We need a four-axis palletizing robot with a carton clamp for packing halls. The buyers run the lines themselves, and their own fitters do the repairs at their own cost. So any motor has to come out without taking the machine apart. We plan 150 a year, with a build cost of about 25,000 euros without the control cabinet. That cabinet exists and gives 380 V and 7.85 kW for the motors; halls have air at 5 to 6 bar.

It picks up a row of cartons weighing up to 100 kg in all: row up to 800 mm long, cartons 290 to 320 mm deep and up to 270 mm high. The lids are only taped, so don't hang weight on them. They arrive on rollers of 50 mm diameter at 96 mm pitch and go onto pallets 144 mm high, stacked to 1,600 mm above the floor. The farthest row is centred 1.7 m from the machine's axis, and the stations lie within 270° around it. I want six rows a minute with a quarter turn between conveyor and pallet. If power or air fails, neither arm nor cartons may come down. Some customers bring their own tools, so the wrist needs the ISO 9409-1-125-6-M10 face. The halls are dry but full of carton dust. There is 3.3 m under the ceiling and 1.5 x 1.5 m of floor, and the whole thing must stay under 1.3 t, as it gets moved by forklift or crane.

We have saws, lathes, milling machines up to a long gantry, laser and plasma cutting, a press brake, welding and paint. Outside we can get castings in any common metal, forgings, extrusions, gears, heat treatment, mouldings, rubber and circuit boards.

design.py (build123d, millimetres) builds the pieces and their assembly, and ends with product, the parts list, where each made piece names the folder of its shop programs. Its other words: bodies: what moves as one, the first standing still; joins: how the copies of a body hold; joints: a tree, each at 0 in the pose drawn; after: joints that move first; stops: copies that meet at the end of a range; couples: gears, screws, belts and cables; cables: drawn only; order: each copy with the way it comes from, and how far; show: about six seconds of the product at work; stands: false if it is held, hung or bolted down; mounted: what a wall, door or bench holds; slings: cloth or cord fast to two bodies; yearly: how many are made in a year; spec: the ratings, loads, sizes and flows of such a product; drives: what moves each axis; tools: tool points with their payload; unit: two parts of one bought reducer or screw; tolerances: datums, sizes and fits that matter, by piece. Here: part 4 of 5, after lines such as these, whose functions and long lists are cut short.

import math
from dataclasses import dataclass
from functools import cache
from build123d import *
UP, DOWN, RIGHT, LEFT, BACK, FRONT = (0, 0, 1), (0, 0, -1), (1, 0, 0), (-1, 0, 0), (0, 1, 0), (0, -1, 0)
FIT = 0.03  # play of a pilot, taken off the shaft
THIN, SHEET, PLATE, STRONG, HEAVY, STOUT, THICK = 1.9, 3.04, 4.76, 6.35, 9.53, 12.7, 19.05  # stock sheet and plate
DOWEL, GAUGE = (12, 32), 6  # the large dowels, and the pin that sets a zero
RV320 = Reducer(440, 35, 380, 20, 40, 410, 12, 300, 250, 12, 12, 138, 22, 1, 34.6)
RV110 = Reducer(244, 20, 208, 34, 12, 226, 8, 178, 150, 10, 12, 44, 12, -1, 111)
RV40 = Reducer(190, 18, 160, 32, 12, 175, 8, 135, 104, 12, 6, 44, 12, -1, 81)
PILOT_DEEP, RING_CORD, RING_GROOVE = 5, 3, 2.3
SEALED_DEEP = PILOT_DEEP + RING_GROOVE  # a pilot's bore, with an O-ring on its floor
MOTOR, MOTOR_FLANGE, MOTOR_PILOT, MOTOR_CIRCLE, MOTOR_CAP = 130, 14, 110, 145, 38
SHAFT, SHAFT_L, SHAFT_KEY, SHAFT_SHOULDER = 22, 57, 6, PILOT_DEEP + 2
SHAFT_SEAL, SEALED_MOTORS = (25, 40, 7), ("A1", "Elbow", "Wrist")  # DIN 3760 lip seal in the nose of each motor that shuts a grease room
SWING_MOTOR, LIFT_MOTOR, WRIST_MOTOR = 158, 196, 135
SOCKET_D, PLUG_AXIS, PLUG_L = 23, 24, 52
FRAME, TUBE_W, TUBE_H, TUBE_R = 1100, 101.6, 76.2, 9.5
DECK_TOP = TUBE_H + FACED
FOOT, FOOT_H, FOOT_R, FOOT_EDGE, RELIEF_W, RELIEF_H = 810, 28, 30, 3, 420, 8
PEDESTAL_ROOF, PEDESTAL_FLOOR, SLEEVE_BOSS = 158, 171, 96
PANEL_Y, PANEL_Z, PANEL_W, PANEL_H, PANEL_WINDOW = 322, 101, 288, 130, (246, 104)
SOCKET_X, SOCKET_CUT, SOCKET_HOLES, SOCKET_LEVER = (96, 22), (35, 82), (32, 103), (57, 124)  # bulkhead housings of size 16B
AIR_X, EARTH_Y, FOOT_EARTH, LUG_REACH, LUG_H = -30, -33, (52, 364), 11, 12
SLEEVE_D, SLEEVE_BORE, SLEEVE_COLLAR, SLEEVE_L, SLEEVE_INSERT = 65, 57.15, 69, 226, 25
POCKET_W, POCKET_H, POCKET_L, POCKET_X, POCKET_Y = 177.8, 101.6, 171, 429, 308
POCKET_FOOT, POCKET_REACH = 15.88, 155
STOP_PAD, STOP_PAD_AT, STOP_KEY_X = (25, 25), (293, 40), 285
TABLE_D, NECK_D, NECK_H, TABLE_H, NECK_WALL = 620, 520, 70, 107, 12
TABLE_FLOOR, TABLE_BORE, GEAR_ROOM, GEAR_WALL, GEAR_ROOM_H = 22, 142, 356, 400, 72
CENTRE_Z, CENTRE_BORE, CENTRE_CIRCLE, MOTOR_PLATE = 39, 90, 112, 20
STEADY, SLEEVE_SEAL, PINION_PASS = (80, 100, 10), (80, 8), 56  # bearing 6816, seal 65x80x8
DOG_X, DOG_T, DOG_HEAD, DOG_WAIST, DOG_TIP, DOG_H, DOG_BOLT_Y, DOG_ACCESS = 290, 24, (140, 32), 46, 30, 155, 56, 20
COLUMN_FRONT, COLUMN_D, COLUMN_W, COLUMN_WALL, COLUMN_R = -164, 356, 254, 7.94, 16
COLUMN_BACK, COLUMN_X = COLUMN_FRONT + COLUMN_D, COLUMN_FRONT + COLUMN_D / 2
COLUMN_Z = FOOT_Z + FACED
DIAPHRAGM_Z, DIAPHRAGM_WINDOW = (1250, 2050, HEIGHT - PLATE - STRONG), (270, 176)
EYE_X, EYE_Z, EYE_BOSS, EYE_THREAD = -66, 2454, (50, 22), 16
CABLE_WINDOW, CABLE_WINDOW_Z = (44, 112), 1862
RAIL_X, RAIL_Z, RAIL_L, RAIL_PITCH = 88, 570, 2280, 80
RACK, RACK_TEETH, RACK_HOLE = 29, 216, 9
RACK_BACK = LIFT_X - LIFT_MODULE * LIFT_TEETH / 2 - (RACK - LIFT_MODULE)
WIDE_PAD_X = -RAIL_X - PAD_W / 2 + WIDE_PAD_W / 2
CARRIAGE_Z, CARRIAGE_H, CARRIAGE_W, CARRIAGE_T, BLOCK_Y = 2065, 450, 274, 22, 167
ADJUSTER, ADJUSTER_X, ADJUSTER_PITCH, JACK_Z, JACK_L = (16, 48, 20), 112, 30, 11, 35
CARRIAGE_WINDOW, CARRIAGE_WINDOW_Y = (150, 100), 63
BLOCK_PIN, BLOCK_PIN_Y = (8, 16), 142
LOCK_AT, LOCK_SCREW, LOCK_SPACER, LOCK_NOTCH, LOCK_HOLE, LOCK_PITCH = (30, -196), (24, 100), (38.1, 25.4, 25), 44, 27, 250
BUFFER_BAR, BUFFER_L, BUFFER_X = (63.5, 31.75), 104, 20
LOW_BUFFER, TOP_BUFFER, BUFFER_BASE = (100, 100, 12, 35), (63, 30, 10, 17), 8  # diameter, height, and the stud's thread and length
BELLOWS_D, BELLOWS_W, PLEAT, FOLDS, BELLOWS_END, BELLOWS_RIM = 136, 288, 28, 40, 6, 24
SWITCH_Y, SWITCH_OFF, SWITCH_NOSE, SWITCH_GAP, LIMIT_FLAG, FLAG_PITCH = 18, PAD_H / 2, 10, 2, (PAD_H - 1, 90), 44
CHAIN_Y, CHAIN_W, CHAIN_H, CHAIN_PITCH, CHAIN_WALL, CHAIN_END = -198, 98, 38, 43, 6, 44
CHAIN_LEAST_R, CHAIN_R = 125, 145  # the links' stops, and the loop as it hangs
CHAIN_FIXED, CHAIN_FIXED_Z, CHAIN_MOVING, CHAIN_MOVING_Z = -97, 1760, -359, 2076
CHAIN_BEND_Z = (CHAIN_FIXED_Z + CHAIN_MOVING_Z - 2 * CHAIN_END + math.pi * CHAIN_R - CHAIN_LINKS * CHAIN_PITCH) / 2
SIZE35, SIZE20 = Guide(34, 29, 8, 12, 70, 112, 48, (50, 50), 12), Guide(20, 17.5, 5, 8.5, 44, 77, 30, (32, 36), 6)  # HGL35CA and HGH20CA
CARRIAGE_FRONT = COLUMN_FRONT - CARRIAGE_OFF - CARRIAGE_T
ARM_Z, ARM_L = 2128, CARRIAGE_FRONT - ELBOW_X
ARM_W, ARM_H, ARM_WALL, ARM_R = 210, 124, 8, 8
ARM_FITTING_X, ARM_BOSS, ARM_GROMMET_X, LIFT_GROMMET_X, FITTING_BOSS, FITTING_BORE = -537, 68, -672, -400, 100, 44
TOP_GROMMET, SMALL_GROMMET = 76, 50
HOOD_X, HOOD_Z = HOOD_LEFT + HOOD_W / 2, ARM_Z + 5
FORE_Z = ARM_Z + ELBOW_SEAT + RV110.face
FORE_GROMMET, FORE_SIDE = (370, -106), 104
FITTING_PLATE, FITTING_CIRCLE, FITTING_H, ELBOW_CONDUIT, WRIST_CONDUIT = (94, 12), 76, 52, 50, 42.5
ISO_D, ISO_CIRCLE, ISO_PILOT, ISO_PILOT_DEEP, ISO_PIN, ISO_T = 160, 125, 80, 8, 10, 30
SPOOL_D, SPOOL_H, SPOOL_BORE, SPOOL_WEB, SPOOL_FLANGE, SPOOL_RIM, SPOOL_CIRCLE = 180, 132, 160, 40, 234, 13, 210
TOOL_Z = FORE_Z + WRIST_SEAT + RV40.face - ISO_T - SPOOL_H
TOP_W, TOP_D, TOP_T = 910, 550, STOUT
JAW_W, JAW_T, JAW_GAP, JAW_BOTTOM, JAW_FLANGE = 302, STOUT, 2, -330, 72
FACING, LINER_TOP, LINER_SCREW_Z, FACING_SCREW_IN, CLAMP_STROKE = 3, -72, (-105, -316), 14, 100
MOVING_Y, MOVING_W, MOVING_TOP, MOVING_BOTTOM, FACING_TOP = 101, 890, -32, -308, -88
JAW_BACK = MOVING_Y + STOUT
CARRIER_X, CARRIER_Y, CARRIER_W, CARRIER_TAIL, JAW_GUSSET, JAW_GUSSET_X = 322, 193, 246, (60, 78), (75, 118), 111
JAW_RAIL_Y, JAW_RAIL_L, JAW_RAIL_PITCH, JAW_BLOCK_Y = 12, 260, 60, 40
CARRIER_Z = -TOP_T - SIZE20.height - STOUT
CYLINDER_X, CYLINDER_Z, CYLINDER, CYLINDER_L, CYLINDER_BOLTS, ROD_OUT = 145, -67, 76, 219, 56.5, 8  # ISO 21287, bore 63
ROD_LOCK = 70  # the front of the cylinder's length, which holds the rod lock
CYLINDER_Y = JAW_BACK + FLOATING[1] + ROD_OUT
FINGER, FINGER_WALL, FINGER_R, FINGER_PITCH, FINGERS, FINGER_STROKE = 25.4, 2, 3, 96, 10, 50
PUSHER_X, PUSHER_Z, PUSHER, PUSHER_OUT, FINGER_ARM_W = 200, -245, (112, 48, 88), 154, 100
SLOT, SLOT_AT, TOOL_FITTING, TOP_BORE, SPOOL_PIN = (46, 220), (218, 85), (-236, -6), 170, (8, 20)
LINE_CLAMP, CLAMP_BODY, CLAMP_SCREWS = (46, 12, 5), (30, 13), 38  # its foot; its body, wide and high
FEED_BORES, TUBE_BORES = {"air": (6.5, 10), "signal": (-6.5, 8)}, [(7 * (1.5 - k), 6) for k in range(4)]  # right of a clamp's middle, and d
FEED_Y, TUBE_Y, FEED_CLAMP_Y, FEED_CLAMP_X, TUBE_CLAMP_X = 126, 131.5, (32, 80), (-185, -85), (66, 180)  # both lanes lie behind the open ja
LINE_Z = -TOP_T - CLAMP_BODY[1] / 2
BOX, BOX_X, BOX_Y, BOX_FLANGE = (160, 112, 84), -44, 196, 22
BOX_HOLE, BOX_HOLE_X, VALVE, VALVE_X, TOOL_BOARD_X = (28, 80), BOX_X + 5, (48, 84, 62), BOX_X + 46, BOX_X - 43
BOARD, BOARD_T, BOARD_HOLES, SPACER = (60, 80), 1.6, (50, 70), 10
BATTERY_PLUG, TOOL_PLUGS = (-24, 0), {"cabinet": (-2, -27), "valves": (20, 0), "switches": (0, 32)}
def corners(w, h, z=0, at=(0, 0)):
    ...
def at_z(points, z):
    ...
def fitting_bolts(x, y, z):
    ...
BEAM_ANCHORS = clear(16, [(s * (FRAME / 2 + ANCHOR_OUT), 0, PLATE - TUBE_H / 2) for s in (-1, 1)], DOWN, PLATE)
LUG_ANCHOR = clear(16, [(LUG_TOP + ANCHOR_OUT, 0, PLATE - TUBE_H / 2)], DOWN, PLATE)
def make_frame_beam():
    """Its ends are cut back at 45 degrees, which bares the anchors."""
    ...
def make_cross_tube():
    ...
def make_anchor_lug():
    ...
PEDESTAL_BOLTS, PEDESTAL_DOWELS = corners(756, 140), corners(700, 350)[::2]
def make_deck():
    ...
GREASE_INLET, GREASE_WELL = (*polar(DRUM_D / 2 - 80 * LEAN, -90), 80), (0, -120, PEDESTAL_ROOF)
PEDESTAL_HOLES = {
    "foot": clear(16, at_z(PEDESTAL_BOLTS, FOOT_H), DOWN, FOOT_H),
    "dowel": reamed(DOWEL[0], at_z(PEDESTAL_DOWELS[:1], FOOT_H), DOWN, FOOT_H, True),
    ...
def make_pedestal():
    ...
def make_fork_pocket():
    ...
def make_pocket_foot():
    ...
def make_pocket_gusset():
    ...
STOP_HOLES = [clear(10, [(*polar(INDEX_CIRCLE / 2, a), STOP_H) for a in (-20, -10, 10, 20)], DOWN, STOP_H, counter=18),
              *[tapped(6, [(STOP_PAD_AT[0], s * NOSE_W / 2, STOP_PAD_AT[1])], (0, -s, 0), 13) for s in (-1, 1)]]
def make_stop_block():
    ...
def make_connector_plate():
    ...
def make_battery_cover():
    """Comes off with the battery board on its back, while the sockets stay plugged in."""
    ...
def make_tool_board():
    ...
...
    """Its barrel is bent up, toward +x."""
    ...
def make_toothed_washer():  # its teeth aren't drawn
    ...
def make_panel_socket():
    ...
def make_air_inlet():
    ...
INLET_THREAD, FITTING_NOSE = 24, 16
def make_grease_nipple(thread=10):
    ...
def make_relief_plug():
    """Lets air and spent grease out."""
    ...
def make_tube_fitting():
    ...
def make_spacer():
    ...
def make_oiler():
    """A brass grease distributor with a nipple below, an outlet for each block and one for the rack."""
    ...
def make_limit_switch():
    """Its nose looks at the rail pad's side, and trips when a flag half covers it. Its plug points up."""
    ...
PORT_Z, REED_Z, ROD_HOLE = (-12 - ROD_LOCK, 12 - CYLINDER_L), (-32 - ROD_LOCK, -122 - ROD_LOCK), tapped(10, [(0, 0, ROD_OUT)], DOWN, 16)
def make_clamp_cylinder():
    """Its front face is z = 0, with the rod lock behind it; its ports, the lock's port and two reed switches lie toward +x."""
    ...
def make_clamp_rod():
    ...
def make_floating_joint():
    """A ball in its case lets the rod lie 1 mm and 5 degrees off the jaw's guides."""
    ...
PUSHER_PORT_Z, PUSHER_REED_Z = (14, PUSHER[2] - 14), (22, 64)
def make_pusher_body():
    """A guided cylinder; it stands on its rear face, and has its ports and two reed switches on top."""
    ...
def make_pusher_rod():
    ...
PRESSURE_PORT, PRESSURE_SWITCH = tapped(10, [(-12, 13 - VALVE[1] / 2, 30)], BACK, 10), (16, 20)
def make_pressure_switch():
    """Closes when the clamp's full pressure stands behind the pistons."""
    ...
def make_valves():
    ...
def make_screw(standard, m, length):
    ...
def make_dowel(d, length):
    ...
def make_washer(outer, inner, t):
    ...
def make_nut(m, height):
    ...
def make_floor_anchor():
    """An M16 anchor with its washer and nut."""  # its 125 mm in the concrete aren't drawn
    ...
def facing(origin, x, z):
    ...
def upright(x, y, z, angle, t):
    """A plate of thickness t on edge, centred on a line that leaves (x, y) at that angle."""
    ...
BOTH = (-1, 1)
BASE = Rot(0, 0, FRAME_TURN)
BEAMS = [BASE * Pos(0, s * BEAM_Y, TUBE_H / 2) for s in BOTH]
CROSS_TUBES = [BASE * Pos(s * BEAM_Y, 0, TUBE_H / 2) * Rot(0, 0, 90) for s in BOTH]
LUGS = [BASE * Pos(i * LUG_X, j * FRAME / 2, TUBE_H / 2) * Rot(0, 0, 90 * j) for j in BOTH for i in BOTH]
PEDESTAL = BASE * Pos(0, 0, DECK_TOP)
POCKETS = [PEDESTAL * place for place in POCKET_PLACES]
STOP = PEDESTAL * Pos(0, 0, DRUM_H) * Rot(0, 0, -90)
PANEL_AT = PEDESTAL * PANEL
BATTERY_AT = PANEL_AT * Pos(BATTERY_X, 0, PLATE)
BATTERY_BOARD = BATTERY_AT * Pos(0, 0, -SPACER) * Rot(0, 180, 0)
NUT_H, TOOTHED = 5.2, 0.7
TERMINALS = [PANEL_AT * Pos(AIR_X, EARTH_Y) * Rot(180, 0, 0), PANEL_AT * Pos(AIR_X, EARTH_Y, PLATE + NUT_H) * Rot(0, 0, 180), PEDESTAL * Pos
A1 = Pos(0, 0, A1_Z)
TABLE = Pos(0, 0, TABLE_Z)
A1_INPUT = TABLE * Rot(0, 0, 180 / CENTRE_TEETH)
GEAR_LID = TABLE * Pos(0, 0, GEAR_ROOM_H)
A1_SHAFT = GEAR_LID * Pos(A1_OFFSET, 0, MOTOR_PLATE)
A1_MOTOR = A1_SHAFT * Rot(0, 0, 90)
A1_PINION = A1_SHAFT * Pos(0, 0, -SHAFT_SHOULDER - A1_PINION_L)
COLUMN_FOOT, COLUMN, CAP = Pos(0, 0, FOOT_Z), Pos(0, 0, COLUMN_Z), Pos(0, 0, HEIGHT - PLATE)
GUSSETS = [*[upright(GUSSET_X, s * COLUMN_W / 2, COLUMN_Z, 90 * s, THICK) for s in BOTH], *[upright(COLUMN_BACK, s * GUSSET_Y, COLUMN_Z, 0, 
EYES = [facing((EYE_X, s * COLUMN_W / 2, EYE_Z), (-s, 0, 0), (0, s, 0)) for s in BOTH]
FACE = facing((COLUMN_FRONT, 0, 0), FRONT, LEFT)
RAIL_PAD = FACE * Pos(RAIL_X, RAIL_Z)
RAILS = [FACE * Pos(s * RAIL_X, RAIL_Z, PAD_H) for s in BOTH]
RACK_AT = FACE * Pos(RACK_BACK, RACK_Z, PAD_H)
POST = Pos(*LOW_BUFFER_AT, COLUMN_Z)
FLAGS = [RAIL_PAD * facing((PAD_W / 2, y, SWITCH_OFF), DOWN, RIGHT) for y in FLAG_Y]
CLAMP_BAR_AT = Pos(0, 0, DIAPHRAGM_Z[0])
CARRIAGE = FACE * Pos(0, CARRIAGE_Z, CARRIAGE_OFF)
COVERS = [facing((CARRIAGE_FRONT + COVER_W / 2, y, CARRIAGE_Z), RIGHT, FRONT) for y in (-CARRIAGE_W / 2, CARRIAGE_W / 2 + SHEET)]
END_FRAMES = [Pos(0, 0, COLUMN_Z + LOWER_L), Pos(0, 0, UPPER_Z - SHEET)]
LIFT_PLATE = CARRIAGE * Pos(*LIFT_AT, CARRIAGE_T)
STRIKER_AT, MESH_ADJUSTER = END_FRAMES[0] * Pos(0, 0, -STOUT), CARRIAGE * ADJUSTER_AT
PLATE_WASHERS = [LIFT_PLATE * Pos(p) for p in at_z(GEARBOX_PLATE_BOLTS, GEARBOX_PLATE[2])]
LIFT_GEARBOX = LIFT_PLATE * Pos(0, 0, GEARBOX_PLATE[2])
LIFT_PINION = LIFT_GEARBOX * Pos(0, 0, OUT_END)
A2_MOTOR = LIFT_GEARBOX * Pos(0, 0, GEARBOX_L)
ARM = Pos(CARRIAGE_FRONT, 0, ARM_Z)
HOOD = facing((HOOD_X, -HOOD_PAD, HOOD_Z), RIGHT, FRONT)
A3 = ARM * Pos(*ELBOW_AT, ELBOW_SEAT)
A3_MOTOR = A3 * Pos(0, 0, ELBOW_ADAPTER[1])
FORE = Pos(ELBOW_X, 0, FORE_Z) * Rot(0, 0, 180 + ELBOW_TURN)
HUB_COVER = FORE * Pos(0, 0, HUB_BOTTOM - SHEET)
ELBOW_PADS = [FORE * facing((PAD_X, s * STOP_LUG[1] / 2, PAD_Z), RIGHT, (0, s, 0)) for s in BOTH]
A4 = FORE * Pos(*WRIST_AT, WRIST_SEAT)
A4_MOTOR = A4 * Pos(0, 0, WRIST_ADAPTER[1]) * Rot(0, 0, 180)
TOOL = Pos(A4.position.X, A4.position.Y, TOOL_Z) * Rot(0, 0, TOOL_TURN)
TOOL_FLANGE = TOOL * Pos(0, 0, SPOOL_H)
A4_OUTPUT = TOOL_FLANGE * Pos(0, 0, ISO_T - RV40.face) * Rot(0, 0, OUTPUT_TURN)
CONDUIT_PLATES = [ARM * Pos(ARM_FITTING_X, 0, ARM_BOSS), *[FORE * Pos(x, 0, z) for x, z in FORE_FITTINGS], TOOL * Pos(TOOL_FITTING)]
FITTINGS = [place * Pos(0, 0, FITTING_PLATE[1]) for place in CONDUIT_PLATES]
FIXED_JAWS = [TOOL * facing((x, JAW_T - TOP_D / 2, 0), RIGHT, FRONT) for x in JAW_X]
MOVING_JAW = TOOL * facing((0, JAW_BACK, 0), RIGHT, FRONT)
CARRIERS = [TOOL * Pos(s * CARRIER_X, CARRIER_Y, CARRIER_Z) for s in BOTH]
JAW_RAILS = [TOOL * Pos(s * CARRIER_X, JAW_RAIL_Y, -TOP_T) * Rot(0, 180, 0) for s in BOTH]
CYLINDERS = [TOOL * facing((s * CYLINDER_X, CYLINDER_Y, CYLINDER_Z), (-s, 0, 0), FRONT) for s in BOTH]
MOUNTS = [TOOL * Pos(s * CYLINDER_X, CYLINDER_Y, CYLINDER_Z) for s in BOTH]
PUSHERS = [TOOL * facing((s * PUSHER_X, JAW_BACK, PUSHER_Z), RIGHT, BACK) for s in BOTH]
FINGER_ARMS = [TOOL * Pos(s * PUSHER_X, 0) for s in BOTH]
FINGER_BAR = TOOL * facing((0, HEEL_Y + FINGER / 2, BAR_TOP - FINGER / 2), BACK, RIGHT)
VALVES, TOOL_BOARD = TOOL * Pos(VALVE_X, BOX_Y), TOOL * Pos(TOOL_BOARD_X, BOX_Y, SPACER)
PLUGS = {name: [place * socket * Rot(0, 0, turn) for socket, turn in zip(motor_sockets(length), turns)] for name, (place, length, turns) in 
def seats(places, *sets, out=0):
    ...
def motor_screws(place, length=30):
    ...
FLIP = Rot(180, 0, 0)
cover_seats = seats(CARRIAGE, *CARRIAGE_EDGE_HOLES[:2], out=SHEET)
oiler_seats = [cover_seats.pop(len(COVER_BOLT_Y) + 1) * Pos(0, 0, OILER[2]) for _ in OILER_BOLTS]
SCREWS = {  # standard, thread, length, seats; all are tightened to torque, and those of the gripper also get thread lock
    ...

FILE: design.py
    "Service cover screw": ("ISO7380", 6, 10, seats(SERVICE, SERVICE_HOLES)),
    "Cap screw": ("ISO7380", 6, 12, seats(CAP, *CAP_HOLES)),
    "Bellows foot screw, thread lock": ("ISO7380", 6, 16, seats(COLUMN_FOOT, COLUMN_FOOT_HOLES["bellows"], out=BELLOWS_END)),
    "Anchor screw, thread lock": ("ISO4762", 6, 12, ANCHOR_HOLES[0].places()),
    "Fixed chain screw, thread lock": ("ISO4762", 6, 12, ANCHOR_HOLES[1].places()),
    "Duct screw, thread lock": ("ISO4762", 8, 10, DUCT_HOLES.places()),
    "Wall screw, thread lock": ("ISO7380", 6, 10, WALL_HOLES.places()),
    "Block screw": ("ISO4762", 8, 20, seats(CARRIAGE, CARRIAGE_HOLES["blocks"])),
    "Frame screw, thread lock": ("ISO7380", 6, 12, seats(CARRIAGE, *CARRIAGE_EDGE_HOLES[2:], out=SHEET)),
    "Bellows screw": ("ISO7380", 6, 10, seats(END_FRAMES[0], END_HOLES[1]) + [END_FRAMES[1] * Pos(p) * FLIP for p in BELLOWS_BOLTS]),
    "Cover screw": ("ISO7380", 5, 12, cover_seats),
    "Distributor screw": ("ISO4762", 5, 30, oiler_seats),
    "Switch screw": ("ISO7380", 3, 6, seats(COVERS[0], SWITCH_HOLES, out=3)),
    "Gearbox screw": ("ISO10642", 8, 30, seats(LIFT_PLATE, GEARBOX_PLATE_HOLES)),
    "Gearbox plate screw": ("ISO4762", 8, 35, [place * Pos(0, 0, WASHER[2]) for place in PLATE_WASHERS]),
    "Adjuster screw": ("ISO4762", 6, 35, seats(MESH_ADJUSTER, ADJUSTER_HOLES[0])),
    "Jack screw": ("ISO4026", 8, JACK_L, seats(MESH_ADJUSTER, ADJUSTER_HOLES[1], out=JACK_OUT)),
    "Lock screw": ("ISO4762", *LOCK_SCREW, seats(CARRIAGE, CARRIAGE_HOLES["lock"], out=LOCK_SPACER[2])),
    "Striker screw, thread lock": ("ISO10642", 8, 30, seats(STRIKER_AT, STRIKER_HOLES)),
    "Lift motor screw": motor_screws(A2_MOTOR),
    "Lift pinion screw, thread lock": ("ISO10642", 10, 30, [LIFT_PINION * FLIP * Pos(0, 0, 0.7 * 10)]),
    "Arm screw": ("ISO4762", 12, 40, seats(ARM, ARM_HOLES["root"])),
    "Hood screw, thread lock": ("ISO7380", 6, 16, seats(HOOD, HOOD_FLANGE_HOLES)),
    "Moving chain screw, thread lock": ("ISO7380", 6, 10, HOOD_HOLES.places()),
    "Elbow case screw": ("ISO4762", 8, 60, seats(A3, ELBOW_ADAPTER_HOLES[0])),
    "Elbow motor screw": motor_screws(A3_MOTOR),
    "Elbow input screw, thread lock": ("ISO4762", 6, 50, [A3_MOTOR * FLIP * Pos(0, 0, SHAFT_L + INPUT_SOLID)]),
    "Hub screw": ("ISO4762", 10, 40, seats(FORE, FOREARM_HOLES["hub"])),
    "Elbow pad screw, thread lock": ("ISO4762", 6, 16, seats(ELBOW_PADS, ELBOW_PAD_HOLES)),
    "Hub cover screw": ("ISO7380", 5, 12, seats(HUB_COVER, HUB_COVER_HOLES)),
    "Wrist case screw": ("ISO4762", 8, 80, seats(A4, WRIST_ADAPTER_HOLES[0])),
    "Wrist motor screw": motor_screws(A4_MOTOR),
    "Wrist input screw, thread lock": ("ISO4762", 6, 50, [A4_MOTOR * FLIP * Pos(0, 0, SHAFT_L + INPUT_SOLID)]),
    "Tool flange screw": ("ISO4762", 12, 35, seats(TOOL_FLANGE, TOOL_FLANGE_HOLES["reducer"])),
    "Tool screw": ("ISO4762", 10, 55, [TOOL * Pos(p) * FLIP for p in at_z(ISO_BOLTS, SPOOL_H - SPOOL_WEB)]),
    "Spool bolt": ("ISO4017", 8, 25, seats(TOOL, TOP_HOLES["spool"], out=SPOOL_RIM)),
    **{f"{link} fitting screw": ("ISO4762", 5, 25, [place * Pos(p) for place in places for p in fitting_bolts(0, 0, 5)])
       for link, places in (("Arm", FITTINGS[:1]), ("Forearm", FITTINGS[1:3]), ("Gripper", FITTINGS[3:]))},
    "Skirt screw": ("ISO7380", 5, 16, seats(TOOL, *TOP_EDGE_HOLES, out=PLATE)),
    "Fixed jaw screw": ("ISO10642", 6, 25, seats(TOOL, TOP_HOLES["jaws"])),
    "Liner screw": ("ISO7380", 4, 12, seats(FIXED_JAWS, LINER_HOLES, out=FACING)),
    "Facing screw": ("ISO7380", 4, 12, seats(MOVING_JAW, MOVING_HOLES["facing"], out=FACING)),
    "Mount screw": ("ISO10642", 8, 25, seats(TOOL, TOP_HOLES["mounts"])),
    "Cylinder screw": ("ISO10642", 8, 30, seats(MOUNTS, MOUNT_HOLES[0])),
    "Jaw rail screw": ("ISO4762", 5, 20, seats(JAW_RAILS, rail_holes(SIZE20, JAW_RAIL_BOLT_Y))),
    "Carrier screw": ("ISO4762", 5, 12, seats(CARRIERS, CARRIER_HOLES["blocks"])),
    "Jaw frame screw": ("ISO10642", 6, 25, seats(MOVING_JAW, MOVING_HOLES["frame"]) + seats(CARRIERS, CARRIER_HOLES["gussets"])),
    "Joint screw": ("ISO10642", 10, 25, seats(MOVING_JAW, MOVING_HOLES["rods"])),
    "Pusher screw": ("ISO10642", 6, 25, seats(MOVING_JAW, MOVING_HOLES["pushers"])),
    "Finger arm screw, thread lock": ("ISO4762", 6, 16, seats(FINGER_ARMS, FINGER_ARM_HOLES)),
    "Line clamp screw": ("ISO7380", 4, 12, seats(TOOL, TOP_HOLES["lines"], out=LINE_CLAMP[2])),
    "Valve screw": ("ISO4762", 5, 20, [TOOL * Pos(p) for p in at_z(VALVE_BOLTS, 10)]),
    "Tool board screw": ("ISO7380", 3, 6, [TOOL_BOARD * Pos(p) for p in corners(*BOARD_HOLES, BOARD_T)]),
    "Box screw": ("ISO7380", 5, 12, seats(TOOL * Pos(BOX_X, BOX_Y), BOX_HOLES)),
}


def screws(name):
    standard, m, length, places = SCREWS[name]
    return [place * make_screw(standard, m, length) for place in places]


def motor_bearings(place, length):
    return [place * Pos(0, 0, z) * make_ball_bearing(25, 52, 15) for z in (3, length - 50)]


def shaft_seal(place):
    """Flush with the motor's pilot; its open side faces the grease."""
    return place * Pos(0, 0, -PILOT_DEEP) * make_lip_seal(*SHAFT_SEAL)


def main_bearings(place, unit):
    return [place * Pos(0, 0, z) * make_ball_bearing(*race_size(unit)) for z in race_z(unit)[:2]]


def output_seal(place, unit):
    """Its open side faces the grease, which lies below it at A1 and above it at elbow and wrist."""
    width = 7.9
    way_up = Pos() if unit.side > 0 else Pos(0, 0, width) * FLIP
    return place * Pos(0, 0, race_z(unit)[2]) * way_up * make_lip_seal(unit.output - 2 * FIT, race_size(unit)[1], width)


def case_o_ring(place, unit):
    inner, z = case_ring(unit)
    return place * Pos(0, 0, z + unit.side * RING_GROOVE / 2 + ADAPTER_GAP * (unit.side < 0)) * make_o_ring(inner + 1)


def output_o_ring(place, unit):
    return place * Pos(0, 0, unit.face - unit.side * RING_GROOVE / 2) * make_o_ring(output_ring(unit) + 1)


def pilot_o_ring(place, pilot):
    return place * Pos(0, 0, RING_GROOVE / 2 - SEALED_DEEP) * make_o_ring(pilot - 2 * RING_CORD - 1)


if __name__ == "__main__":
    assembly = Compound(children=[
        *[place * make_frame_beam() for place in BEAMS],  # Frame beam
        *[place * make_cross_tube() for place in CROSS_TUBES],  # Cross tube
        *[place * make_anchor_lug() for place in LUGS],  # Anchor lug
        BASE * Pos(0, 0, TUBE_H) * make_deck(),  # Deck-1
        *[place * make_floor_anchor() for place in seats(BEAMS, BEAM_ANCHORS) + seats(LUGS, LUG_ANCHOR)],  # Floor anchor
        PEDESTAL * make_pedestal(),  # Pedestal-1
        PEDESTAL * Pos(0, 0, PEDESTAL_ROOF) * make_cable_sleeve(),  # Cable sleeve-1
        Pos(0, 0, DECK_TOP + PEDESTAL_ROOF + 2) * make_sleeve_insert(),  # Sleeve insert-1
        *[PEDESTAL * Pos(p) * make_dowel(*DOWEL) for p in at_z(PEDESTAL_DOWELS, -DOWEL[1] / 2)],  # Pedestal dowel
        *[place * make_dowel(*DOWEL) for place in (STOP * Pos(STOP_KEY_X, 0, -14), TABLE * Pos(DOG_X, 0, NECK_H - DOWEL[1] / 2))],  # Stop dowel
        *[place * make_dowel(GAUGE, 20) for place in seats(TABLE, TABLE_HOLES["zero"], out=-10)],  # Zero dowel
        *[place * make_pocket_foot() for place in POCKETS],  # Pocket foot
        *[place * Pos(POCKET_W / 2, 0, POCKET_FOOT + POCKET_H / 2) * make_fork_pocket() for place in POCKETS],  # Fork pocket
        *[place * upright(0, 0, POCKET_FOOT, 180, HEAVY) * make_pocket_gusset() for place in POCKETS],  # Pocket gusset
        STOP * make_stop_block(),  # Stop block-1
        *[place * make_buffer(*STOP_PAD, 6) for place in seats(STOP, *STOP_HOLES[1:])],  # Stop buffer
        seats(PEDESTAL, PEDESTAL_HOLES["grease"])[0] * make_grease_nipple(INLET_THREAD),  # Grease inlet-1
        seats(PEDESTAL, PEDESTAL_HOLES["well"])[0] * make_tube_fitting(),  # Tube fitting-1
        *[place * make_grease_nipple() for place in seats(FORE, FOREARM_HOLES["grease"]) + seats(TOOL_FLANGE, TOOL_FLANGE_HOLES["grease"])],  # Grease nipple
        PANEL_AT * make_connector_plate(),  # Connector plate-1
        PANEL_AT * Pos(SOCKET_X[0], 0, PLATE) * make_panel_socket(),  # Power socket-1
        PANEL_AT * Pos(SOCKET_X[1], 0, PLATE) * make_panel_socket(),  # Signal socket-1
        *[place * make_ring_terminal() for place in TERMINALS],  # Ring terminal
        *[place * Pos(0, 0, 1) * make_toothed_washer() for place in TERMINALS[::2]],  # Toothed washer
        *[PANEL_AT * Pos(AIR_X, EARTH_Y, z) * make_nut(6, NUT_H) for z in (PLATE, PLATE + NUT_H + 1)],  # Earth nut
        PANEL_AT * Pos(AIR_X, 0, PLATE) * make_air_inlet(),  # Air inlet-1
        PANEL_AT * Pos(AIR_X, 0) * FLIP * make_nut(16, 8),  # Inlet nut-1
        BATTERY_BOARD * make_battery_board(),  # Battery board-1
        BATTERY_AT * make_battery_cover(),  # Battery cover-1
        *[board * Pos(p) * make_spacer() for board in (BATTERY_BOARD, TOOL_BOARD) for p in corners(*BOARD_HOLES, -SPACER)],  # Board spacer
        BASE * A1 * make_reducer_case(RV320),  # A1 reducer case-1
        A1 * make_reducer_output(RV320),  # A1 reducer output-1
        *main_bearings(A1, RV320),  # A1 main bearing
        output_seal(A1, RV320),  # A1 output seal-1
        case_o_ring(A1, RV320),  # A1 case O-ring-1
        output_o_ring(A1, RV320),  # A1 output O-ring-1
        A1_INPUT * make_hollow_input(),  # A1 reducer input-1
        A1_INPUT * Pos(0, 0, CENTRE_Z) * make_centre_gear(),  # Centre gear-1
        TABLE * make_turntable(),  # Turntable-1
        TABLE * upright(DOG_X, 0, NECK_H, 90, DOG_T) * make_stop_dog(),  # Stop dog-1
        TABLE * Pos(-DOG_X, 0, NECK_H) * make_zero_block(),  # Zero block-1
        GEAR_LID * make_motor_plate(),  # Motor plate-1
        pilot_o_ring(GEAR_LID, GEAR_ROOM),  # Lid O-ring-1
        *[pilot_o_ring(place, MOTOR_PILOT) for place in (A1_MOTOR, A3_MOTOR, A4_MOTOR)],  # Motor O-ring
        GEAR_LID * Pos(0, 0, -PILOT_DEEP) * make_ball_bearing(*STEADY),  # Centre gear bearing-1
        GEAR_LID * Pos(0, 0, SEAL_Z) * make_lip_seal(SLEEVE_D, *SLEEVE_SEAL),  # Sleeve seal-1
        A1_PINION * make_a1_pinion(),  # A1 pinion-1
        A1_PINION * make_end_washer(32, 6),  # A1 pinion washer-1
        A1_MOTOR * make_motor_frame(SWING_MOTOR, sealed=True),  # A1 motor frame-1
        shaft_seal(A1_MOTOR),  # A1 shaft seal-1
        A1_MOTOR * make_motor_stator(SWING_MOTOR),  # A1 stator-1
        A1_SHAFT * make_motor_rotor(SWING_MOTOR),  # A1 rotor-1
        *motor_bearings(A1_MOTOR, SWING_MOTOR),  # A1 motor bearing
        A1_MOTOR * Pos(0, 0, SWING_MOTOR - 33) * make_motor_brake(),  # A1 brake-1

        A1_MOTOR * Pos(0, 0, SWING_MOTOR + 4) * make_motor_encoder(),  # A1 encoder-1
        *[place * make_motor_plug() for plugs in PLUGS.values() for place in plugs],  # Motor plug
        COLUMN_FOOT * make_column_foot(),  # Column foot-1
        *[COLUMN_FOOT * Pos(p) * make_dowel(*DOWEL) for p in at_z(FOOT_DOWELS, -DOWEL[1] / 2)],  # Column dowel
        COLUMN * make_column_near_half(),  # Column near half-1
        COLUMN * make_column_far_half(),  # Column far half-1
        *[Pos(COLUMN_X, 0, z) * make_diaphragm() for z in DIAPHRAGM_Z],  # Diaphragm
        CLAMP_BAR_AT * make_clamp_bar(),  # Clamp bar-1
        *[place * make_column_gusset() for place in GUSSETS],  # Column gusset
        *[place * make_eye_boss() for place in EYES],  # Eye boss
        *[place * Pos(0, 0, EYE_BOSS[1]) * make_hoist_ring() for place in EYES],  # Hoist ring
        CAP * make_column_cap(),  # Column cap-1
        SERVICE * make_service_cover(),  # Service cover-1
        RAIL_PAD * make_rail_pad(),  # Rail pad-1
        FACE * Pos(WIDE_PAD_X, RAIL_Z) * make_rack_pad(),  # Rack pad-1
        *[place * make_rail(SIZE35, RAIL_L, RAIL_BOLT_Y) for place in RAILS],  # Lift rail
        RACK_AT * make_rack(),  # Rack-1
        *[place * make_limit_flag() for place in FLAGS],  # Limit flag
        FACE * Pos(BUFFER_X, BUFFER_BAR_Z) * make_buffer_bar(),  # Buffer bar-1
        POST * make_buffer_post(),  # Buffer post-1
        POST * Pos(0, 0, POST_L) * make_lift_buffer(*LOW_BUFFER),  # Lift buffer-1
        STRIKER_AT * make_buffer_striker(),  # Buffer striker-1
        seats(CARRIAGE, BUFFER_HOLES[1], out=SHEET)[0] * make_lift_buffer(*TOP_BUFFER),  # Top buffer-1
        COLUMN * make_bellows(LOWER_L),  # Lower bellows-1
        Pos(0, 0, UPPER_Z) * make_bellows(UPPER_L),  # Upper bellows-1
        COLUMN * make_bellows_flange(ears=True),  # Bellows foot-1
        *[Pos(0, 0, z) * make_bellows_flange() for z in (COLUMN_Z + LOWER_L - BELLOWS_END, UPPER_Z, UPPER_Z + UPPER_L - BELLOWS_END)],  # Bellows flange
        make_duct(),  # Duct-1
        make_duct_cheek(),  # Duct cheek-1
        make_duct_wall(),  # Duct wall-1
        facing((CHAIN_FIXED, -COLUMN_W / 2, CABLE_WINDOW_Z), RIGHT, FRONT) * make_edge_guard(),  # Edge guard-1
        make_chain_anchor(),  # Chain anchor-1
        make_drag_chain(),  # Drag chain-1
        Pos(CHAIN_FIXED, CHAIN_Y, CHAIN_FIXED_Z) * make_chain_end(),  # Chain end-1
        Pos(CHAIN_MOVING, CHAIN_Y, CHAIN_MOVING_Z) * Rot(0, 0, 180) * make_chain_end(),  # Chain end-2
        *[CARRIAGE * Pos(x, y, -SIZE35.height) * make_guide_block(SIZE35) for x, y, _ in BLOCK_AT],  # Lift block
        CARRIAGE * make_carriage(),  # Carriage-1
        *[place * make_dowel(*BLOCK_PIN) for place in seats(CARRIAGE, CARRIAGE_HOLES["pins"], out=-BLOCK_PIN[1] / 2)],  # Block pin
        *[place * make_carriage_cover() for place in COVERS],  # Carriage cover
        *[place * make_bellows_frame() for place in END_FRAMES],  # Bellows frame
        COVERS[0] * Pos(*OILER_AT, SHEET) * make_oiler(),  # Grease distributor-1
        COVERS[0] * Pos(*SWITCH_AT, SHEET) * make_limit_switch(),  # Limit switch-1
        seats(CARRIAGE, CARRIAGE_HOLES["lock"])[0] * make_lock_spacer(),  # Lock spacer-1
        MESH_ADJUSTER * make_mesh_adjuster(),  # Mesh adjuster-1
        seats(MESH_ADJUSTER, ADJUSTER_HOLES[1])[0] * make_nut(8, 6.8),  # Jack nut-1
        LIFT_PLATE * make_gearbox_plate(),  # Gearbox plate-1
        *[place * make_washer(*WASHER) for place in PLATE_WASHERS],  # Gearbox plate washer
        LIFT_PLATE * make_pinion_housing(),  # Pinion housing-1
        LIFT_PLATE * Pos(0, 0, HOUSING_END) * make_needle_bearing(),  # Pinion bearing-1
        LIFT_GEARBOX * make_gearbox_case(),  # Gearbox case-1
        LIFT_GEARBOX * make_gearbox_output(),  # Gearbox output-1
        A2_MOTOR * make_gearbox_input(),  # Gearbox input-1
        LIFT_PINION * make_lift_pinion(),  # Lift pinion-1
        LIFT_PINION * make_end_washer(44, 10),  # Lift pinion washer-1
        A2_MOTOR * make_motor_frame(LIFT_MOTOR),  # Lift motor frame-1
        A2_MOTOR * make_motor_stator(LIFT_MOTOR),  # Lift stator-1
        A2_MOTOR * make_motor_rotor(LIFT_MOTOR),  # Lift rotor-1
        *motor_bearings(A2_MOTOR, LIFT_MOTOR),  # Lift motor bearing
        A2_MOTOR * Pos(0, 0, LIFT_MOTOR - 33) * make_motor_brake(),  # Lift brake-1
        A2_MOTOR * Pos(0, 0, LIFT_MOTOR + 4) * make_motor_encoder(),  # Lift encoder-1
        ARM * make_first_arm(),  # First arm-1
        *[place * make_dowel(*ROOT_DOWEL) for place in seats(CARRIAGE, CARRIAGE_HOLES["dowels"], out=-ROOT_DOWEL[1] / 2)],  # Arm dowel
        HOOD * make_hood_flange(),  # Hood flange-1
        make_chain_hood(),  # Chain hood-1
        ARM * Pos(ARM_GROMMET_X, 0, ARM_H / 2) * make_grommet(TOP_GROMMET),  # Large grommet-1
        ARM * Pos(LIFT_GROMMET_X, 0, -ARM_H / 2) * FLIP * make_grommet(SMALL_GROMMET),  # Small grommet-1
        FORE * facing((FORE_GROMMET[0], FORE_SIDE, FORE_GROMMET[1]), RIGHT, BACK) * make_grommet(SMALL_GROMMET),  # Small grommet-2
        *[place * make_conduit_plate() for place in CONDUIT_PLATES],  # Conduit plate
        *[place * make_conduit_fitting(ELBOW_CONDUIT) for place in FITTINGS[:2]],  # Large fitting
        *[place * make_conduit_fitting(WRIST_CONDUIT) for place in FITTINGS[2:]],  # Small fitting
        A3 * make_reducer_case(RV110),  # Elbow reducer case-1
        A3 * make_reducer_output(RV110),  # Elbow reducer output-1
        *main_bearings(A3, RV110),  # Elbow main bearing
        output_seal(A3, RV110),  # Elbow output seal-1
        case_o_ring(A3, RV110),  # Elbow case O-ring-1
        output_o_ring(A3, RV110),  # Elbow output O-ring-1
        A3_MOTOR * make_input_gear(),  # Elbow input gear-1
        A3 * make_elbow_adapter(),  # Elbow adapter-1
        A3_MOTOR * make_motor_frame(SWING_MOTOR, sealed=True),  # Elbow motor frame-1
        shaft_seal(A3_MOTOR),  # Elbow shaft seal-1
        A3_MOTOR * make_motor_stator(SWING_MOTOR),  # Elbow stator-1
        A3_MOTOR * make_motor_rotor(SWING_MOTOR),  # Elbow rotor-1
        *motor_bearings(A3_MOTOR, SWING_MOTOR),  # Elbow motor bearing
        A3_MOTOR * Pos(0, 0, SWING_MOTOR - 33) * make_motor_brake(),  # Elbow brake-1
        A3_MOTOR * Pos(0, 0, SWING_MOTOR + 4) * make_motor_encoder(),  # Elbow encoder-1
        FORE * make_forearm(),  # Forearm-1
        *[place * make_elbow_pad() for place in ELBOW_PADS],  # Elbow pad
        HUB_COVER * make_hub_cover(),  # Hub cover-1
        A4 * make_reducer_case(RV40),  # Wrist reducer case-1
        A4_OUTPUT * make_reducer_output(RV40),  # Wrist reducer output-1
        *main_bearings(A4, RV40),  # Wrist main bearing
        output_seal(A4, RV40),  # Wrist output seal-1
        case_o_ring(A4, RV40),  # Wrist case O-ring-1
        output_o_ring(A4, RV40),  # Wrist output O-ring-1
        A4_MOTOR * make_input_gear(),  # Wrist input gear-1
        A4 * make_wrist_adapter(),  # Wrist adapter-1
        A4 * Pos(WRIST_ADAPTER_HOLES[2].at[0]) * make_relief_plug(),  # Wrist vent plug-1
        A4_MOTOR * make_motor_frame(WRIST_MOTOR, sealed=True),  # Wrist motor frame-1
        shaft_seal(A4_MOTOR),  # Wrist shaft seal-1
        A4_MOTOR * make_motor_stator(WRIST_MOTOR),  # Wrist stator-1
        A4_MOTOR * make_motor_rotor(WRIST_MOTOR),  # Wrist rotor-1
        *motor_bearings(A4_MOTOR, WRIST_MOTOR),  # Wrist motor bearing
        A4_MOTOR * Pos(0, 0, WRIST_MOTOR - 33) * make_motor_brake(),  # Wrist brake-1
        A4_MOTOR * Pos(0, 0, WRIST_MOTOR + 4) * make_motor_encoder(),  # Wrist encoder-1
        TOOL_FLANGE * make_tool_flange(),  # Tool flange-1
        TOOL_FLANGE * Pos(ISO_CIRCLE / 2, 0, -14) * make_dowel(ISO_PIN, 24),  # Tool dowel-1
        TOOL * make_spool(),  # Spool-1
        TOOL * make_top_plate(),  # Top plate-1
        TOOL * Pos(SPOOL_PIN_AT[0]) * Pos(0, 0, -SPOOL_PIN[1] / 2) * make_dowel(*SPOOL_PIN),  # Spool dowel-1
        *[TOOL * facing((x, 0, 0), BACK, RIGHT) * make_skirt() for x in (-TOP_W / 2 - PLATE, TOP_W / 2)],  # Skirt
        *[place * make_fixed_jaw() for place in FIXED_JAWS],  # Fixed jaw
        *[TOOL * Pos(x, JAW_FLANGE_Y, -TOP_T - JAW_T) * make_jaw_flange() for x in JAW_X],  # Jaw flange
        TOOL * facing((0, JAW_T + FACING - TOP_D / 2, LINER_Z), RIGHT, FRONT) * make_jaw_liner(),  # Jaw liner-1
        *[place * make_rail(SIZE20, JAW_RAIL_L, JAW_RAIL_BOLT_Y) for place in JAW_RAILS],  # Jaw rail
        *[place * Pos(0, CARRIER_Y - JAW_RAIL_Y + s * JAW_BLOCK_Y) * make_guide_block(SIZE20) for place in JAW_RAILS for s in BOTH],  # Jaw block
        *[place * make_clamp_cylinder() for place in CYLINDERS],  # Clamp cylinder
        *[place * make_clamp_rod() for place in CYLINDERS],  # Clamp rod
        *[place * Pos(0, 0, ROD_OUT) * make_floating_joint() for place in CYLINDERS],  # Floating joint
        *[place * make_cylinder_mount() for place in MOUNTS],  # Cylinder mount
        MOVING_JAW * make_moving_jaw(),  # Moving jaw-1
        MOVING_JAW * Pos(0, FACING_Z, STOUT) * make_jaw_facing(),  # Jaw facing-1
        *[place * make_jaw_carrier() for place in CARRIERS],  # Jaw carrier
        *[TOOL * upright(x, JAW_BACK, CARRIER_Z, 90, STOUT) * make_jaw_gusset() for x in GUSSET_AT],  # Jaw gusset
        *[place * make_pusher_body() for place in PUSHERS],  # Pusher cylinder
        *[place * make_pusher_rod() for place in PUSHERS],  # Pusher rod
        *[place * make_finger_arm() for place in FINGER_ARMS],  # Finger arm
        FINGER_BAR * make_finger_bar(),  # Finger bar-1
        *[FINGER_BAR * Rot(turn, 0, 0) * Pos(0, 0, MOVING_W / 2) * make_tube_plug() for turn in (0, 180)],  # Tube plug
        *[TOOL * upright((k - (FINGERS - 1) / 2) * FINGER_PITCH, 0, 0, 90, FINGER) * make_finger() for k in range(FINGERS)],  # Finger
        *[TOOL * place * make_line_clamp(FEED_BORES.values()) for place in FEED_CLAMPS],  # Feed clamp
        *[TOOL * place * make_line_clamp(TUBE_BORES) for place in TUBE_CLAMPS],  # Tube clamp
        VALVES * make_valves(),  # Valve block-1
        seats(VALVES, PRESSURE_PORT)[0] * make_pressure_switch(),  # Pressure switch-1
        TOOL_BOARD * make_tool_board(),  # Tool board-1
        TOOL * Pos(BOX_X, BOX_Y) * make_valve_box(),  # Valve box-1
        *screws("Pedestal screw"),  # Pedestal screw
        *screws("Pocket bolt"),  # Pocket bolt
        *screws("Stop screw"),  # Stop screw
        *screws("Panel screw"),  # Panel screw
        *screws("Socket screw"),  # Socket screw
        *screws("Earth bolt"),  # Earth bolt
        *screws("Earth screw"),  # Earth screw
        *screws("A1 vent plug"),  # A1 vent plug
        *screws("Elbow vent plug"),  # Elbow vent plug
        *screws("Battery board screw"),  # Battery board screw
        *screws("Battery cover screw"),  # Battery cover screw
        *screws("A1 case screw"),  # A1 case screw
        *screws("Turntable screw"),  # Turntable screw
        *screws("Dog screw"),  # Dog screw
        *screws("Centre gear screw"),  # Centre gear screw
        *screws("Motor plate screw"),  # Motor plate screw
        *screws("A1 motor screw"),  # A1 motor screw
        *screws("A1 pinion screw, thread lock"),  # A1 pinion screw, thread lock
        *screws("Column screw"),  # Column screw
        *screws("Rail screw"),  # Rail screw
        *screws("Rack screw"),  # Rack screw
        *screws("Limit flag screw, thread lock"),  # Limit flag screw, thread lock
        *screws("Clamp bar screw"),  # Clamp bar screw
        *screws("Service cover screw"),  # Service cover screw
        *screws("Cap screw"),  # Cap screw
        *screws("Bellows foot screw, thread lock"),  # Bellows foot screw, thread lock
        *screws("Anchor screw, thread lock"),  # Anchor screw, thread lock
        *screws("Fixed chain screw, thread lock"),  # Fixed chain screw, thread lock
        *screws("Duct screw, thread lock"),  # Duct screw, thread lock
        *screws("Wall screw, thread lock"),  # Wall screw, thread lock
        *screws("Block screw"),  # Block screw
        *screws("Frame screw, thread lock"),  # Frame screw, thread lock
        *screws("Bellows screw"),  # Bellows screw
        *screws("Cover screw"),  # Cover screw
        *screws("Distributor screw"),  # Distributor screw
        *screws("Switch screw"),  # Switch screw
        *screws("Gearbox screw"),  # Gearbox screw
        *screws("Gearbox plate screw"),  # Gearbox plate screw
        *screws("Adjuster screw"),  # Adjuster screw
        *screws("Jack screw"),  # Jack screw
        *screws("Lock screw"),  # Lock screw
        *screws("Striker screw, thread lock"),  # Striker screw, thread lock
        *screws("Lift motor screw"),  # Lift motor screw
        *screws("Lift pinion screw, thread lock"),  # Lift pinion screw, thread lock
        *screws("Arm screw"),  # Arm screw
        *screws("Hood screw, thread lock"),  # Hood screw, thread lock
        *screws("Moving chain screw, thread lock"),  # Moving chain screw, thread lock
        *screws("Elbow case screw"),  # Elbow case screw
        *screws("Elbow motor screw"),  # Elbow motor screw
        *screws("Elbow input screw, thread lock"),  # Elbow input screw, thread lock
        *screws("Hub screw"),  # Hub screw
        *screws("Elbow pad screw, thread lock"),  # Elbow pad screw, thread lock
        *screws("Hub cover screw"),  # Hub cover screw
        *screws("Wrist case screw"),  # Wrist case screw
        *screws("Wrist motor screw"),  # Wrist motor screw
        *screws("Wrist input screw, thread lock"),  # Wrist input screw, thread lock
        *screws("Tool flange screw"),  # Tool flange screw
        *screws("Tool screw"),  # Tool screw
        *screws("Spool bolt"),  # Spool bolt
        *screws("Skirt screw"),  # Skirt screw
        *screws("Fixed jaw screw"),  # Fixed jaw screw
        *screws("Liner screw"),  # Liner screw
        *screws("Facing screw"),  # Facing screw
        *screws("Mount screw"),  # Mount screw
        *screws("Cylinder screw"),  # Cylinder screw
        *screws("Jaw rail screw"),  # Jaw rail screw
        *screws("Carrier screw"),  # Carrier screw
        *screws("Jaw frame screw"),  # Jaw frame screw
        *screws("Joint screw"),  # Joint screw
        *screws("Pusher screw"),  # Pusher screw
        *screws("Finger arm screw, thread lock"),  # Finger arm screw, thread lock
        *screws("Line clamp screw"),  # Line clamp screw
        *screws("Valve screw"),  # Valve screw
        *screws("Tool board screw"),  # Tool board screw
        *screws("Box screw"),  # Box screw
        *screws("Arm fitting screw"),  # Arm fitting screw
        *screws("Forearm fitting screw"),  # Forearm fitting screw
        *screws("Gripper fitting screw"),  # Gripper fitting screw
    ])


# ---------------------------------------------------------------- cables
def spot(body, place, *point):
    return body, (place * Pos(point)).position


def laid(d, corners_):
    """Points and ways of a cable that runs from corner to corner, with bends of 3.2 diameters."""
    ways = [(b[1] - a[1]).normalized() for a, b in zip(corners_, corners_[1:])]
    through = [[corners_[0][0], corners_[0][1], ways[0]]]
    for (body, p), a, b in zip(corners_[1:], ways, ways[1:]):
        reach = 3.2 * d * math.tan(math.radians(a.get_angle(b)) / 2)
        through += [[body, p - a * reach, a], [body, p + b * reach, b]] if reach > 1 else [[body, p, (a + b).normalized()]]
    return through + [[corners_[-1][0], corners_[-1][1], ways[-1]]]


def arch(points, shift=(0, 0, 0)):
    """A free loop that leaves upward and lands downward."""
    points = [(body, Vector(p) + Vector(shift)) for body, p in points]
    ways = [Vector(UP), *[((c[1] - b[1]).normalized() + (b[1] - a[1]).normalized()).normalized() for a, b, c in zip(points, points[1:], points[2:])], Vector(DOWN)]
    return [[body, p, way] for (body, p), way in zip(points, ways)]


def cable(d, finish, *runs):
    return {"d": d, "finish": finish, "through": [[body, [round(v, 2) for v in p], [round(v, 4) for v in way]] for run in runs for body, p, way in run]}


mouth = lambda body, k: spot(body, FITTINGS[k], 0, 0, FITTING_H)
ELBOW_LOOP = [mouth("carriage", 0), ("carriage", (-712, -10, 2374)), ("carriage", (-656, -125, 2366)), ("carriage", (-770, -270, 2334)),
              ("forearm", (-1003, -345, 2281)), mouth("forearm", 1)]
WRIST_LOOP = [mouth("forearm", 2), ("forearm", (-1250, -520, 2105)), ("forearm", (-1414, -510, 1950)), ("tool", (-1548, -690, 1856)),
              ("tool", (-1436, -820, 1861)), mouth("tool", 3)]
IN_CONDUIT = {"air": (-7, 7, 0), "signal": (-7, -7, 0), "Wrist encoder": (7, -7, 0), "Wrist power": (7, 7, 0)}


def into_plug(body, name, out):
    motor, kind = name.split()
    plug = PLUGS[motor][kind == "encoder"]
    return [spot(body, plug, PLUG_L + out, 0, PLUG_AXIS), spot(body, plug, PLUG_L, 0, PLUG_AXIS)]

def harness(name):
    """One cable from the connector plate to its motor, or to the gripper."""
    d, finish, (u, v), (x, y) = LANES[name]
    k, encoder = list(LANES).index(name), name.endswith("encoder")
    column, carriage = (lambda *p: ("column", Vector(p))), (lambda *p: ("carriage", Vector(p)))
    start = spot("base", PANEL_AT, u, v, PLATE - (16 if name == "air" else 22))
    rise = [start, spot("base", PANEL_AT, u, v, -90), ("base", Vector(x, y, start[1].Z))]
    out, inner_y = lane_out(name), clamp_y(name)
    twist = rise + [column(x, y, 720), column(CHAIN_FIXED, inner_y, 1100)]
    if name.startswith("A1"):  # up through the clamp bar and down again, to have length to twist in
        corner, plug = into_plug("column", name, 100)
        top = DIAPHRAGM_Z[0] + (70 if encoder else 110)
        return cable(d, finish, laid(d, twist + [column(CHAIN_FIXED, inner_y, top), column(corner[1].X + 10, 72, top), corner, plug]))
    chain_y, top = CHAIN_Y + CHAIN_W / 2 - 7 - out, CABLE_WINDOW_Z - 44 + out
    to_chain = laid(d, twist + [column(CHAIN_FIXED, inner_y, top), column(CHAIN_FIXED, chain_y, top), column(CHAIN_FIXED, chain_y, CHAIN_FIXED_Z)])
    bend = [[*column(CHAIN_FIXED, chain_y, CHAIN_BEND_Z), DOWN], [*column(CHAIN_CENTRE.X, chain_y, CHAIN_BEND_Z - CHAIN_R), LEFT],
            [*column(CHAIN_LEAVES.X, chain_y, CHAIN_LEAVES.Y), (math.sin(math.radians(CHAIN_LEAN)), 0, math.cos(math.radians(CHAIN_LEAN)))]]
    row, lane_x, lane_y = HOOD_Z - 16 + 10.5 * (k // 2), CHAIN_MOVING + (14 if k % 2 else -4), 44 - 13 * k
    in_arm = [carriage(CHAIN_MOVING, chain_y, CHAIN_MOVING_Z - 60), carriage(CHAIN_MOVING, chain_y, row), carriage(lane_x, lane_y, row)]
    step = 8 if encoder else -6
    if name.startswith("Lift"):
        hole = spot("carriage", ARM, LIFT_GROMMET_X, step, row - ARM_Z)
        corner, plug = into_plug("carriage", name, 72 if encoder else 115)
        down = [hole, carriage(hole[1].X, step, ARM_Z - 85), carriage(corner[1].X, step, corner[1].Z), corner, plug]
        return cable(d, finish, to_chain, bend, laid(d, in_arm + down))
    if name.startswith("Elbow"):
        x = CARRIAGE_FRONT + ARM_GROMMET_X
        corner, plug = into_plug("carriage", name, 48)
        over = [carriage(x, -step, row), carriage(x, -step, 2236), carriage(x - 80, corner[1].Y, 2236), corner, plug]
        return cable(d, finish, to_chain, bend, laid(d, in_arm + over))
    shift = Vector(IN_CONDUIT[name])
    under = lambda body, k, z: (body, Vector(FITTINGS[k].position.X, FITTINGS[k].position.Y, z) + shift)
    runs = [to_chain, bend, laid(d, in_arm + [under("carriage", 0, row), under("carriage", 0, ARM_Z + ARM_BOSS + 20)]), arch(ELBOW_LOOP, shift)]
    in_forearm = [under("forearm", 1, FORE_Z - 10), under("forearm", 1, FORE_Z - 84)]
    if name.startswith("Wrist"):
        x, z = FORE_GROMMET
        corner, plug = into_plug("forearm", name, 50 if encoder else 70)
        outside = [spot("forearm", FORE, x - step, 10, z), spot("forearm", FORE, x - step, 152, z), spot("forearm", FORE, x + 130, 140, z + 60 + step), corner, plug]
        return cable(d, finish, *runs, laid(d, in_forearm + outside))
    tool, right = (lambda *p: spot("tool", TOOL, *p)), FEED_BORES[name][0]
    shift = tool(right, -9, 0)[1] - TOOL.position  # in the wrist's conduit, the two lie as they do in their clamps
    runs += [laid(d, in_forearm + [under("forearm", 2, FORE_Z - 140), under("forearm", 2, FORE_Z - 60)]), arch(WRIST_LOOP, shift)]
    x, y = (BOX_HOLE_X + 8.5, BOX_Y + 2) if name == "air" else (BOX_HOLE_X - 0.5, BOX_Y - 12)
    below = [under("tool", 3, TOOL_Z + 30), under("tool", 3, TOOL_Z + LINE_Z), tool(TOOL_FITTING[0] + right, FEED_Y - right, LINE_Z), tool(x, FEED_Y - right, LINE_Z), tool(x, y, LINE_Z)]
    if name == "air":
        return cable(d, finish, *runs, laid(d, below + [tool(x, y, VALVE_PORTS)]))
    x_in, y_in = TOOL_BOARD_X + TOOL_PLUGS["cabinet"][0], BOX_Y + TOOL_PLUGS["cabinet"][1]
    return cable(d, finish, *runs, laid(d, below + [tool(x, y, 66), tool(x_in, y_in, 66), tool(x_in, y_in, SPACER + BOARD_T)]))


def gripper_lines():
    """Air tubes to the four cylinders, and the leads of the valves and the switches. All stay behind the open jaw, the clamp's tubes in their clamps under the top plate."""
    tool, jaw, lines = (lambda *p: spot("tool", TOOL, *p)), (lambda *p: spot("jaw", TOOL, *p)), []
    for k, (s, z) in enumerate((s, z) for s in BOTH for z in PORT_Z):
        y, x, lane, turn, port = BOX_Y + 7.5 * (k - 1.5), SLOT_AT[0] + 7 * (k - 0.5), TUBE_Y - TUBE_BORES[k][0], 12 * k, CYLINDER_Y - z
        over = [tool(VALVE_X + VALVE[0] / 2, y, BOX_TUBES[2]), tool(x, y, BOX_TUBES[2]), tool(x, lane, BOX_TUBES[2])]
        under = [tool(x, lane, LINE_Z), tool(turn, lane, LINE_Z), tool(turn, min(port, TOP_D / 2 - 25), LINE_Z)]
        lines.append(cable(6, PALE, laid(6, [*over, *under, tool(s * 65, port, CYLINDER_Z), tool(s * (CYLINDER_X - CYLINDER / 2 - 8), port, CYLINDER_Z)])))
    for s in BOTH:  # to the rod locks
        x, y = BOX_HOLE_X - 0.5, BOX_Y + 5.5 - 3 * s
        lines.append(cable(4, PALE, laid(4, [tool(x, y, VALVE_PORTS), tool(x, y, CYLINDER_Z), tool(s * (CYLINDER_X - CYLINDER / 2 - 7), CYLINDER_Y + ROD_LOCK / 2, CYLINDER_Z)])))
    top = PUSHER_Z + PUSHER[1] / 2
    for k, (s, z) in enumerate((s, z) for s in BOTH for z in PUSHER_PORT_Z):
        y, x = BOX_Y + (24 if k % 2 else 14), BOX_HOLE_X + 2 + 5 * (k // 2)
        lines.append(cable(4, PALE, laid(4, [tool(x, y, VALVE_PORTS), tool(x, y, -90), jaw(s * 70, BOX_Y + 45, -140), jaw(s * PUSHER_X, JAW_BACK + z + 12, -155),
                                             jaw(s * PUSHER_X, JAW_BACK + z, top + 32), jaw(s * PUSHER_X, JAW_BACK + z, top + 7)])))
    plug = lambda name, z, k=2: spot("tool", TOOL_BOARD, TOOL_PLUGS[name][0] + 5 * (k - 2), TOOL_PLUGS[name][1], z)
    reed, x = CYLINDER_X - CYLINDER / 2 - 3, BOX_HOLE_X - 8
    lines.append(cable(4, BLACK, laid(4, [plug("valves", BOARD_T), plug("valves", 32), tool(VALVE_X - VALVE[0] / 2, BOX_Y - 8, 42)])))
    down = lambda k, z: [plug("switches", BOARD_T, k), plug("switches", 46 - 4 * k, k), tool(x, BOX_Y + 32 - 4 * k, 56 - 4 * k), tool(x, BOX_Y + 32 - 4 * k, z)]
    for k, y in enumerate(CYLINDER_Y - z for z in REED_Z):  # the switches of two like cylinders lie in series
        lines.append(cable(3, BLACK, laid(3, [*down(k, -36 - 9 * k), tool(-75, y + 6, CYLINDER_Z), tool(-reed, y + 6, CYLINDER_Z)])))
        lines.append(cable(3, BLACK, laid(3, [tool(-reed, y - 6, CYLINDER_Z), tool(0, y - 6, CYLINDER_Z - 15), tool(reed, y - 6, CYLINDER_Z)])))
    for k, y in enumerate((JAW_BACK + z for z in PUSHER_REED_Z), 2):
        near, far = (s * PUSHER_X + 16 for s in BOTH)
        lines.append(cable(3, BLACK, laid(3, [*down(k, -100), jaw(-90, BOX_Y + 30, -165), jaw(near, y, top + 40), jaw(near, y, top + 3)])))
        lines.append(cable(3, BLACK, laid(3, [jaw(near, y + 6, top + 3), jaw(near, y + 6, top + 20), jaw(far, y + 6, top + 20), jaw(far, y + 6, top + 3)])))
    x, y, z = Vector(VALVE_X, BOX_Y - PRESSURE_SWITCH[1] + 6) + Vector(PRESSURE_PORT.at[0])
    return lines + [cable(3, BLACK, laid(3, [plug("switches", BOARD_T, 4), plug("switches", 66, 4), tool(x, y, 76), tool(x, y, z + PRESSURE_SWITCH[0] / 2 - 1)]))]


def carriage_lines():
    """Grease tubes to the four blocks and the rack, and the limit switch's lead, a moulded branch of the signal cable with an M8 plug."""
    on_cover, behind = (lambda *p: spot("carriage", COVERS[0], *p)), (lambda x, y, z=-9: spot("carriage", CARRIAGE, x, y, z))
    block, mesh, inside, out = BLOCK_Y - SIZE35.block_l / 2, RACK_BACK + RACK - 1, CARRIAGE_W / 2 - 16, SHEET + OILER[2] / 2
    ends = [[(RAIL_X, -60), (RAIL_X, -block)], [(mesh, -44), (mesh, -70, -16)], [(-RAIL_X, -44), (-RAIL_X, -block)], [(-RAIL_X, 40), (-RAIL_X, block)], [(RAIL_X, 20), (RAIL_X, block)]]
    lines = []
    for k, end in enumerate(ends):
        x, y, slot = OILER_AT[0] + OILER[0] / 2 + 9, OILER_AT[1] + 12 * (k - 2), (TUBE_SLOT_AT[0], TUBE_SLOT_AT[1] + 6 * (k - 2))
        path = [on_cover(x, y, out), on_cover(x + 10, y, out), on_cover(*slot, out), on_cover(*slot, -16), behind(inside, slot[1]), *[behind(*p) for p in end]]
        lines.append(cable(4, "white plastic", laid(4, path)))
    branch = next(Vector(p) for body, p, _ in harness("signal")["through"] if body == "carriage" and abs(p[1]) < 40)
    y, x = CARRIAGE_WINDOW_Y + 35, -branch.Y
    lead = [on_cover(SWITCH_AT[0], SWITCH_Y + 20, -10), on_cover(SWITCH_AT[0], y, -10), behind(inside + 6, y, -14), behind(x, y, -14), behind(x, y, 125), ("carriage", branch)]
    return lines + [cable(4, BLACK, laid(4, lead))]


def base_lines():
    """The battery board's lead, the two earth leads, and the tube that takes grease under the A1 reducer."""
    base, green = (lambda place, *p: spot("base", place, *p)), "#7fae2a plastic"
    inner, outer, foot = TERMINALS
    x, y, z = GREASE_INLET
    return [cable(5, BLACK, laid(5, [base(BATTERY_BOARD, *BATTERY_PLUG, BOARD_T), base(BATTERY_BOARD, *BATTERY_PLUG, 50), base(PANEL_AT, SOCKET_X[1] - 10, 5, -60), base(PANEL_AT, SOCKET_X[1] - 10, 5, PLATE - 22)])),
            cable(4, green, laid(4, [base(inner, LUG_REACH, 0, LUG_H), base(inner, LUG_REACH, 0, 45), base(PANEL_AT, SOCKET_X[0], EARTH_Y, -45), base(PANEL_AT, SOCKET_X[0], EARTH_Y, PLATE - 22)])),
            cable(4, green, laid(4, [base(outer, LUG_REACH, 0, LUG_H), base(foot, LUG_REACH, 0, PANEL_Z + EARTH_Y - FOOT_H), base(foot, LUG_REACH, 0, LUG_H)])),
            cable(6, "white plastic", laid(6, [base(PEDESTAL, x, y + INLET_THREAD, z), base(PEDESTAL, *GREASE_WELL[:2], z), base(PEDESTAL, *GREASE_WELL[:2], PEDESTAL_ROOF - FITTING_NOSE)]))]


# ---------------------------------------------------------------- the product
GREY, YELLOW, WHITE = "#c5c9c6 paint", "#ebd51a paint", "#e3e6e8 paint"  # RAL 7035, RAL 1018
STEEL, ALUMINIUM, SHEET_ALUMINIUM, GEAR_STEEL = "mild steel S235", "aluminium 6061-T6", "aluminium 5052-H32", "case-hardening steel 16MnCr5"
RUBBER = dict(finish="black rubber", material="rubber NBR")


def made(material, finish, *names):
    return {name: {"folder": name.lower().replace(" ", "_"), "material": material, "finish": finish} for name in names}


def bought(name, finish="steel", **more):
    return {"bought": name, "finish": finish, **more}


def servo(axis, name, length, kilos):
    sockets = [t for place in motor_sockets(length) for t in stud(SOCKET_D, 12, 1, tuple((place * Pos(0, 0, 14)).position), LEFT)]
    return {f"{axis} motor frame": bought(name, "#141414 paint", grams=2500, material="aluminium", threads=sockets),
            f"{axis} stator": bought(name, "copper", grams=kilos[0] * 1000), f"{axis} rotor": bought(name, grams=kilos[1] * 1000, threads=threads(SHAFT_END)),
            f"{axis} motor bearing": bought(name, grams=130), f"{axis} brake": bought(name, "blackened steel", grams=1400), f"{axis} encoder": bought(name, "grey plastic", grams=90),
            **({f"{axis} shaft seal": bought(name, **RUBBER)} if axis in SEALED_MOTORS else {})}


def reducer(axis, name, unit, case, output, bearing):
    return {f"{axis} reducer case": bought(name, "blackened steel", grams=case), f"{axis} reducer output": bought(name, "blackened steel", grams=output, threads=threads(output_holes(unit))),
            f"{axis} main bearing": bought(name, grams=bearing), f"{axis} output seal": bought(name, **RUBBER),
            f"{axis} case O-ring": bought(f"ORING {case_ring(unit)[0] + 1}x{RING_CORD}", **RUBBER), f"{axis} output O-ring": bought(f"ORING {output_ring(unit) + 1}x{RING_CORD}", **RUBBER)}


def named(name, *numbers):
    """Copies of a piece: those numbered, or all of a screw's."""
    return [f"{name}-{k}" for k in numbers or range(1, len(SCREWS[name][3]) + 1)]


def some(**counts):
    return [f"{name.replace('_', ' ')}-{k + 1}" for name, count in counts.items() for k in range(count)]
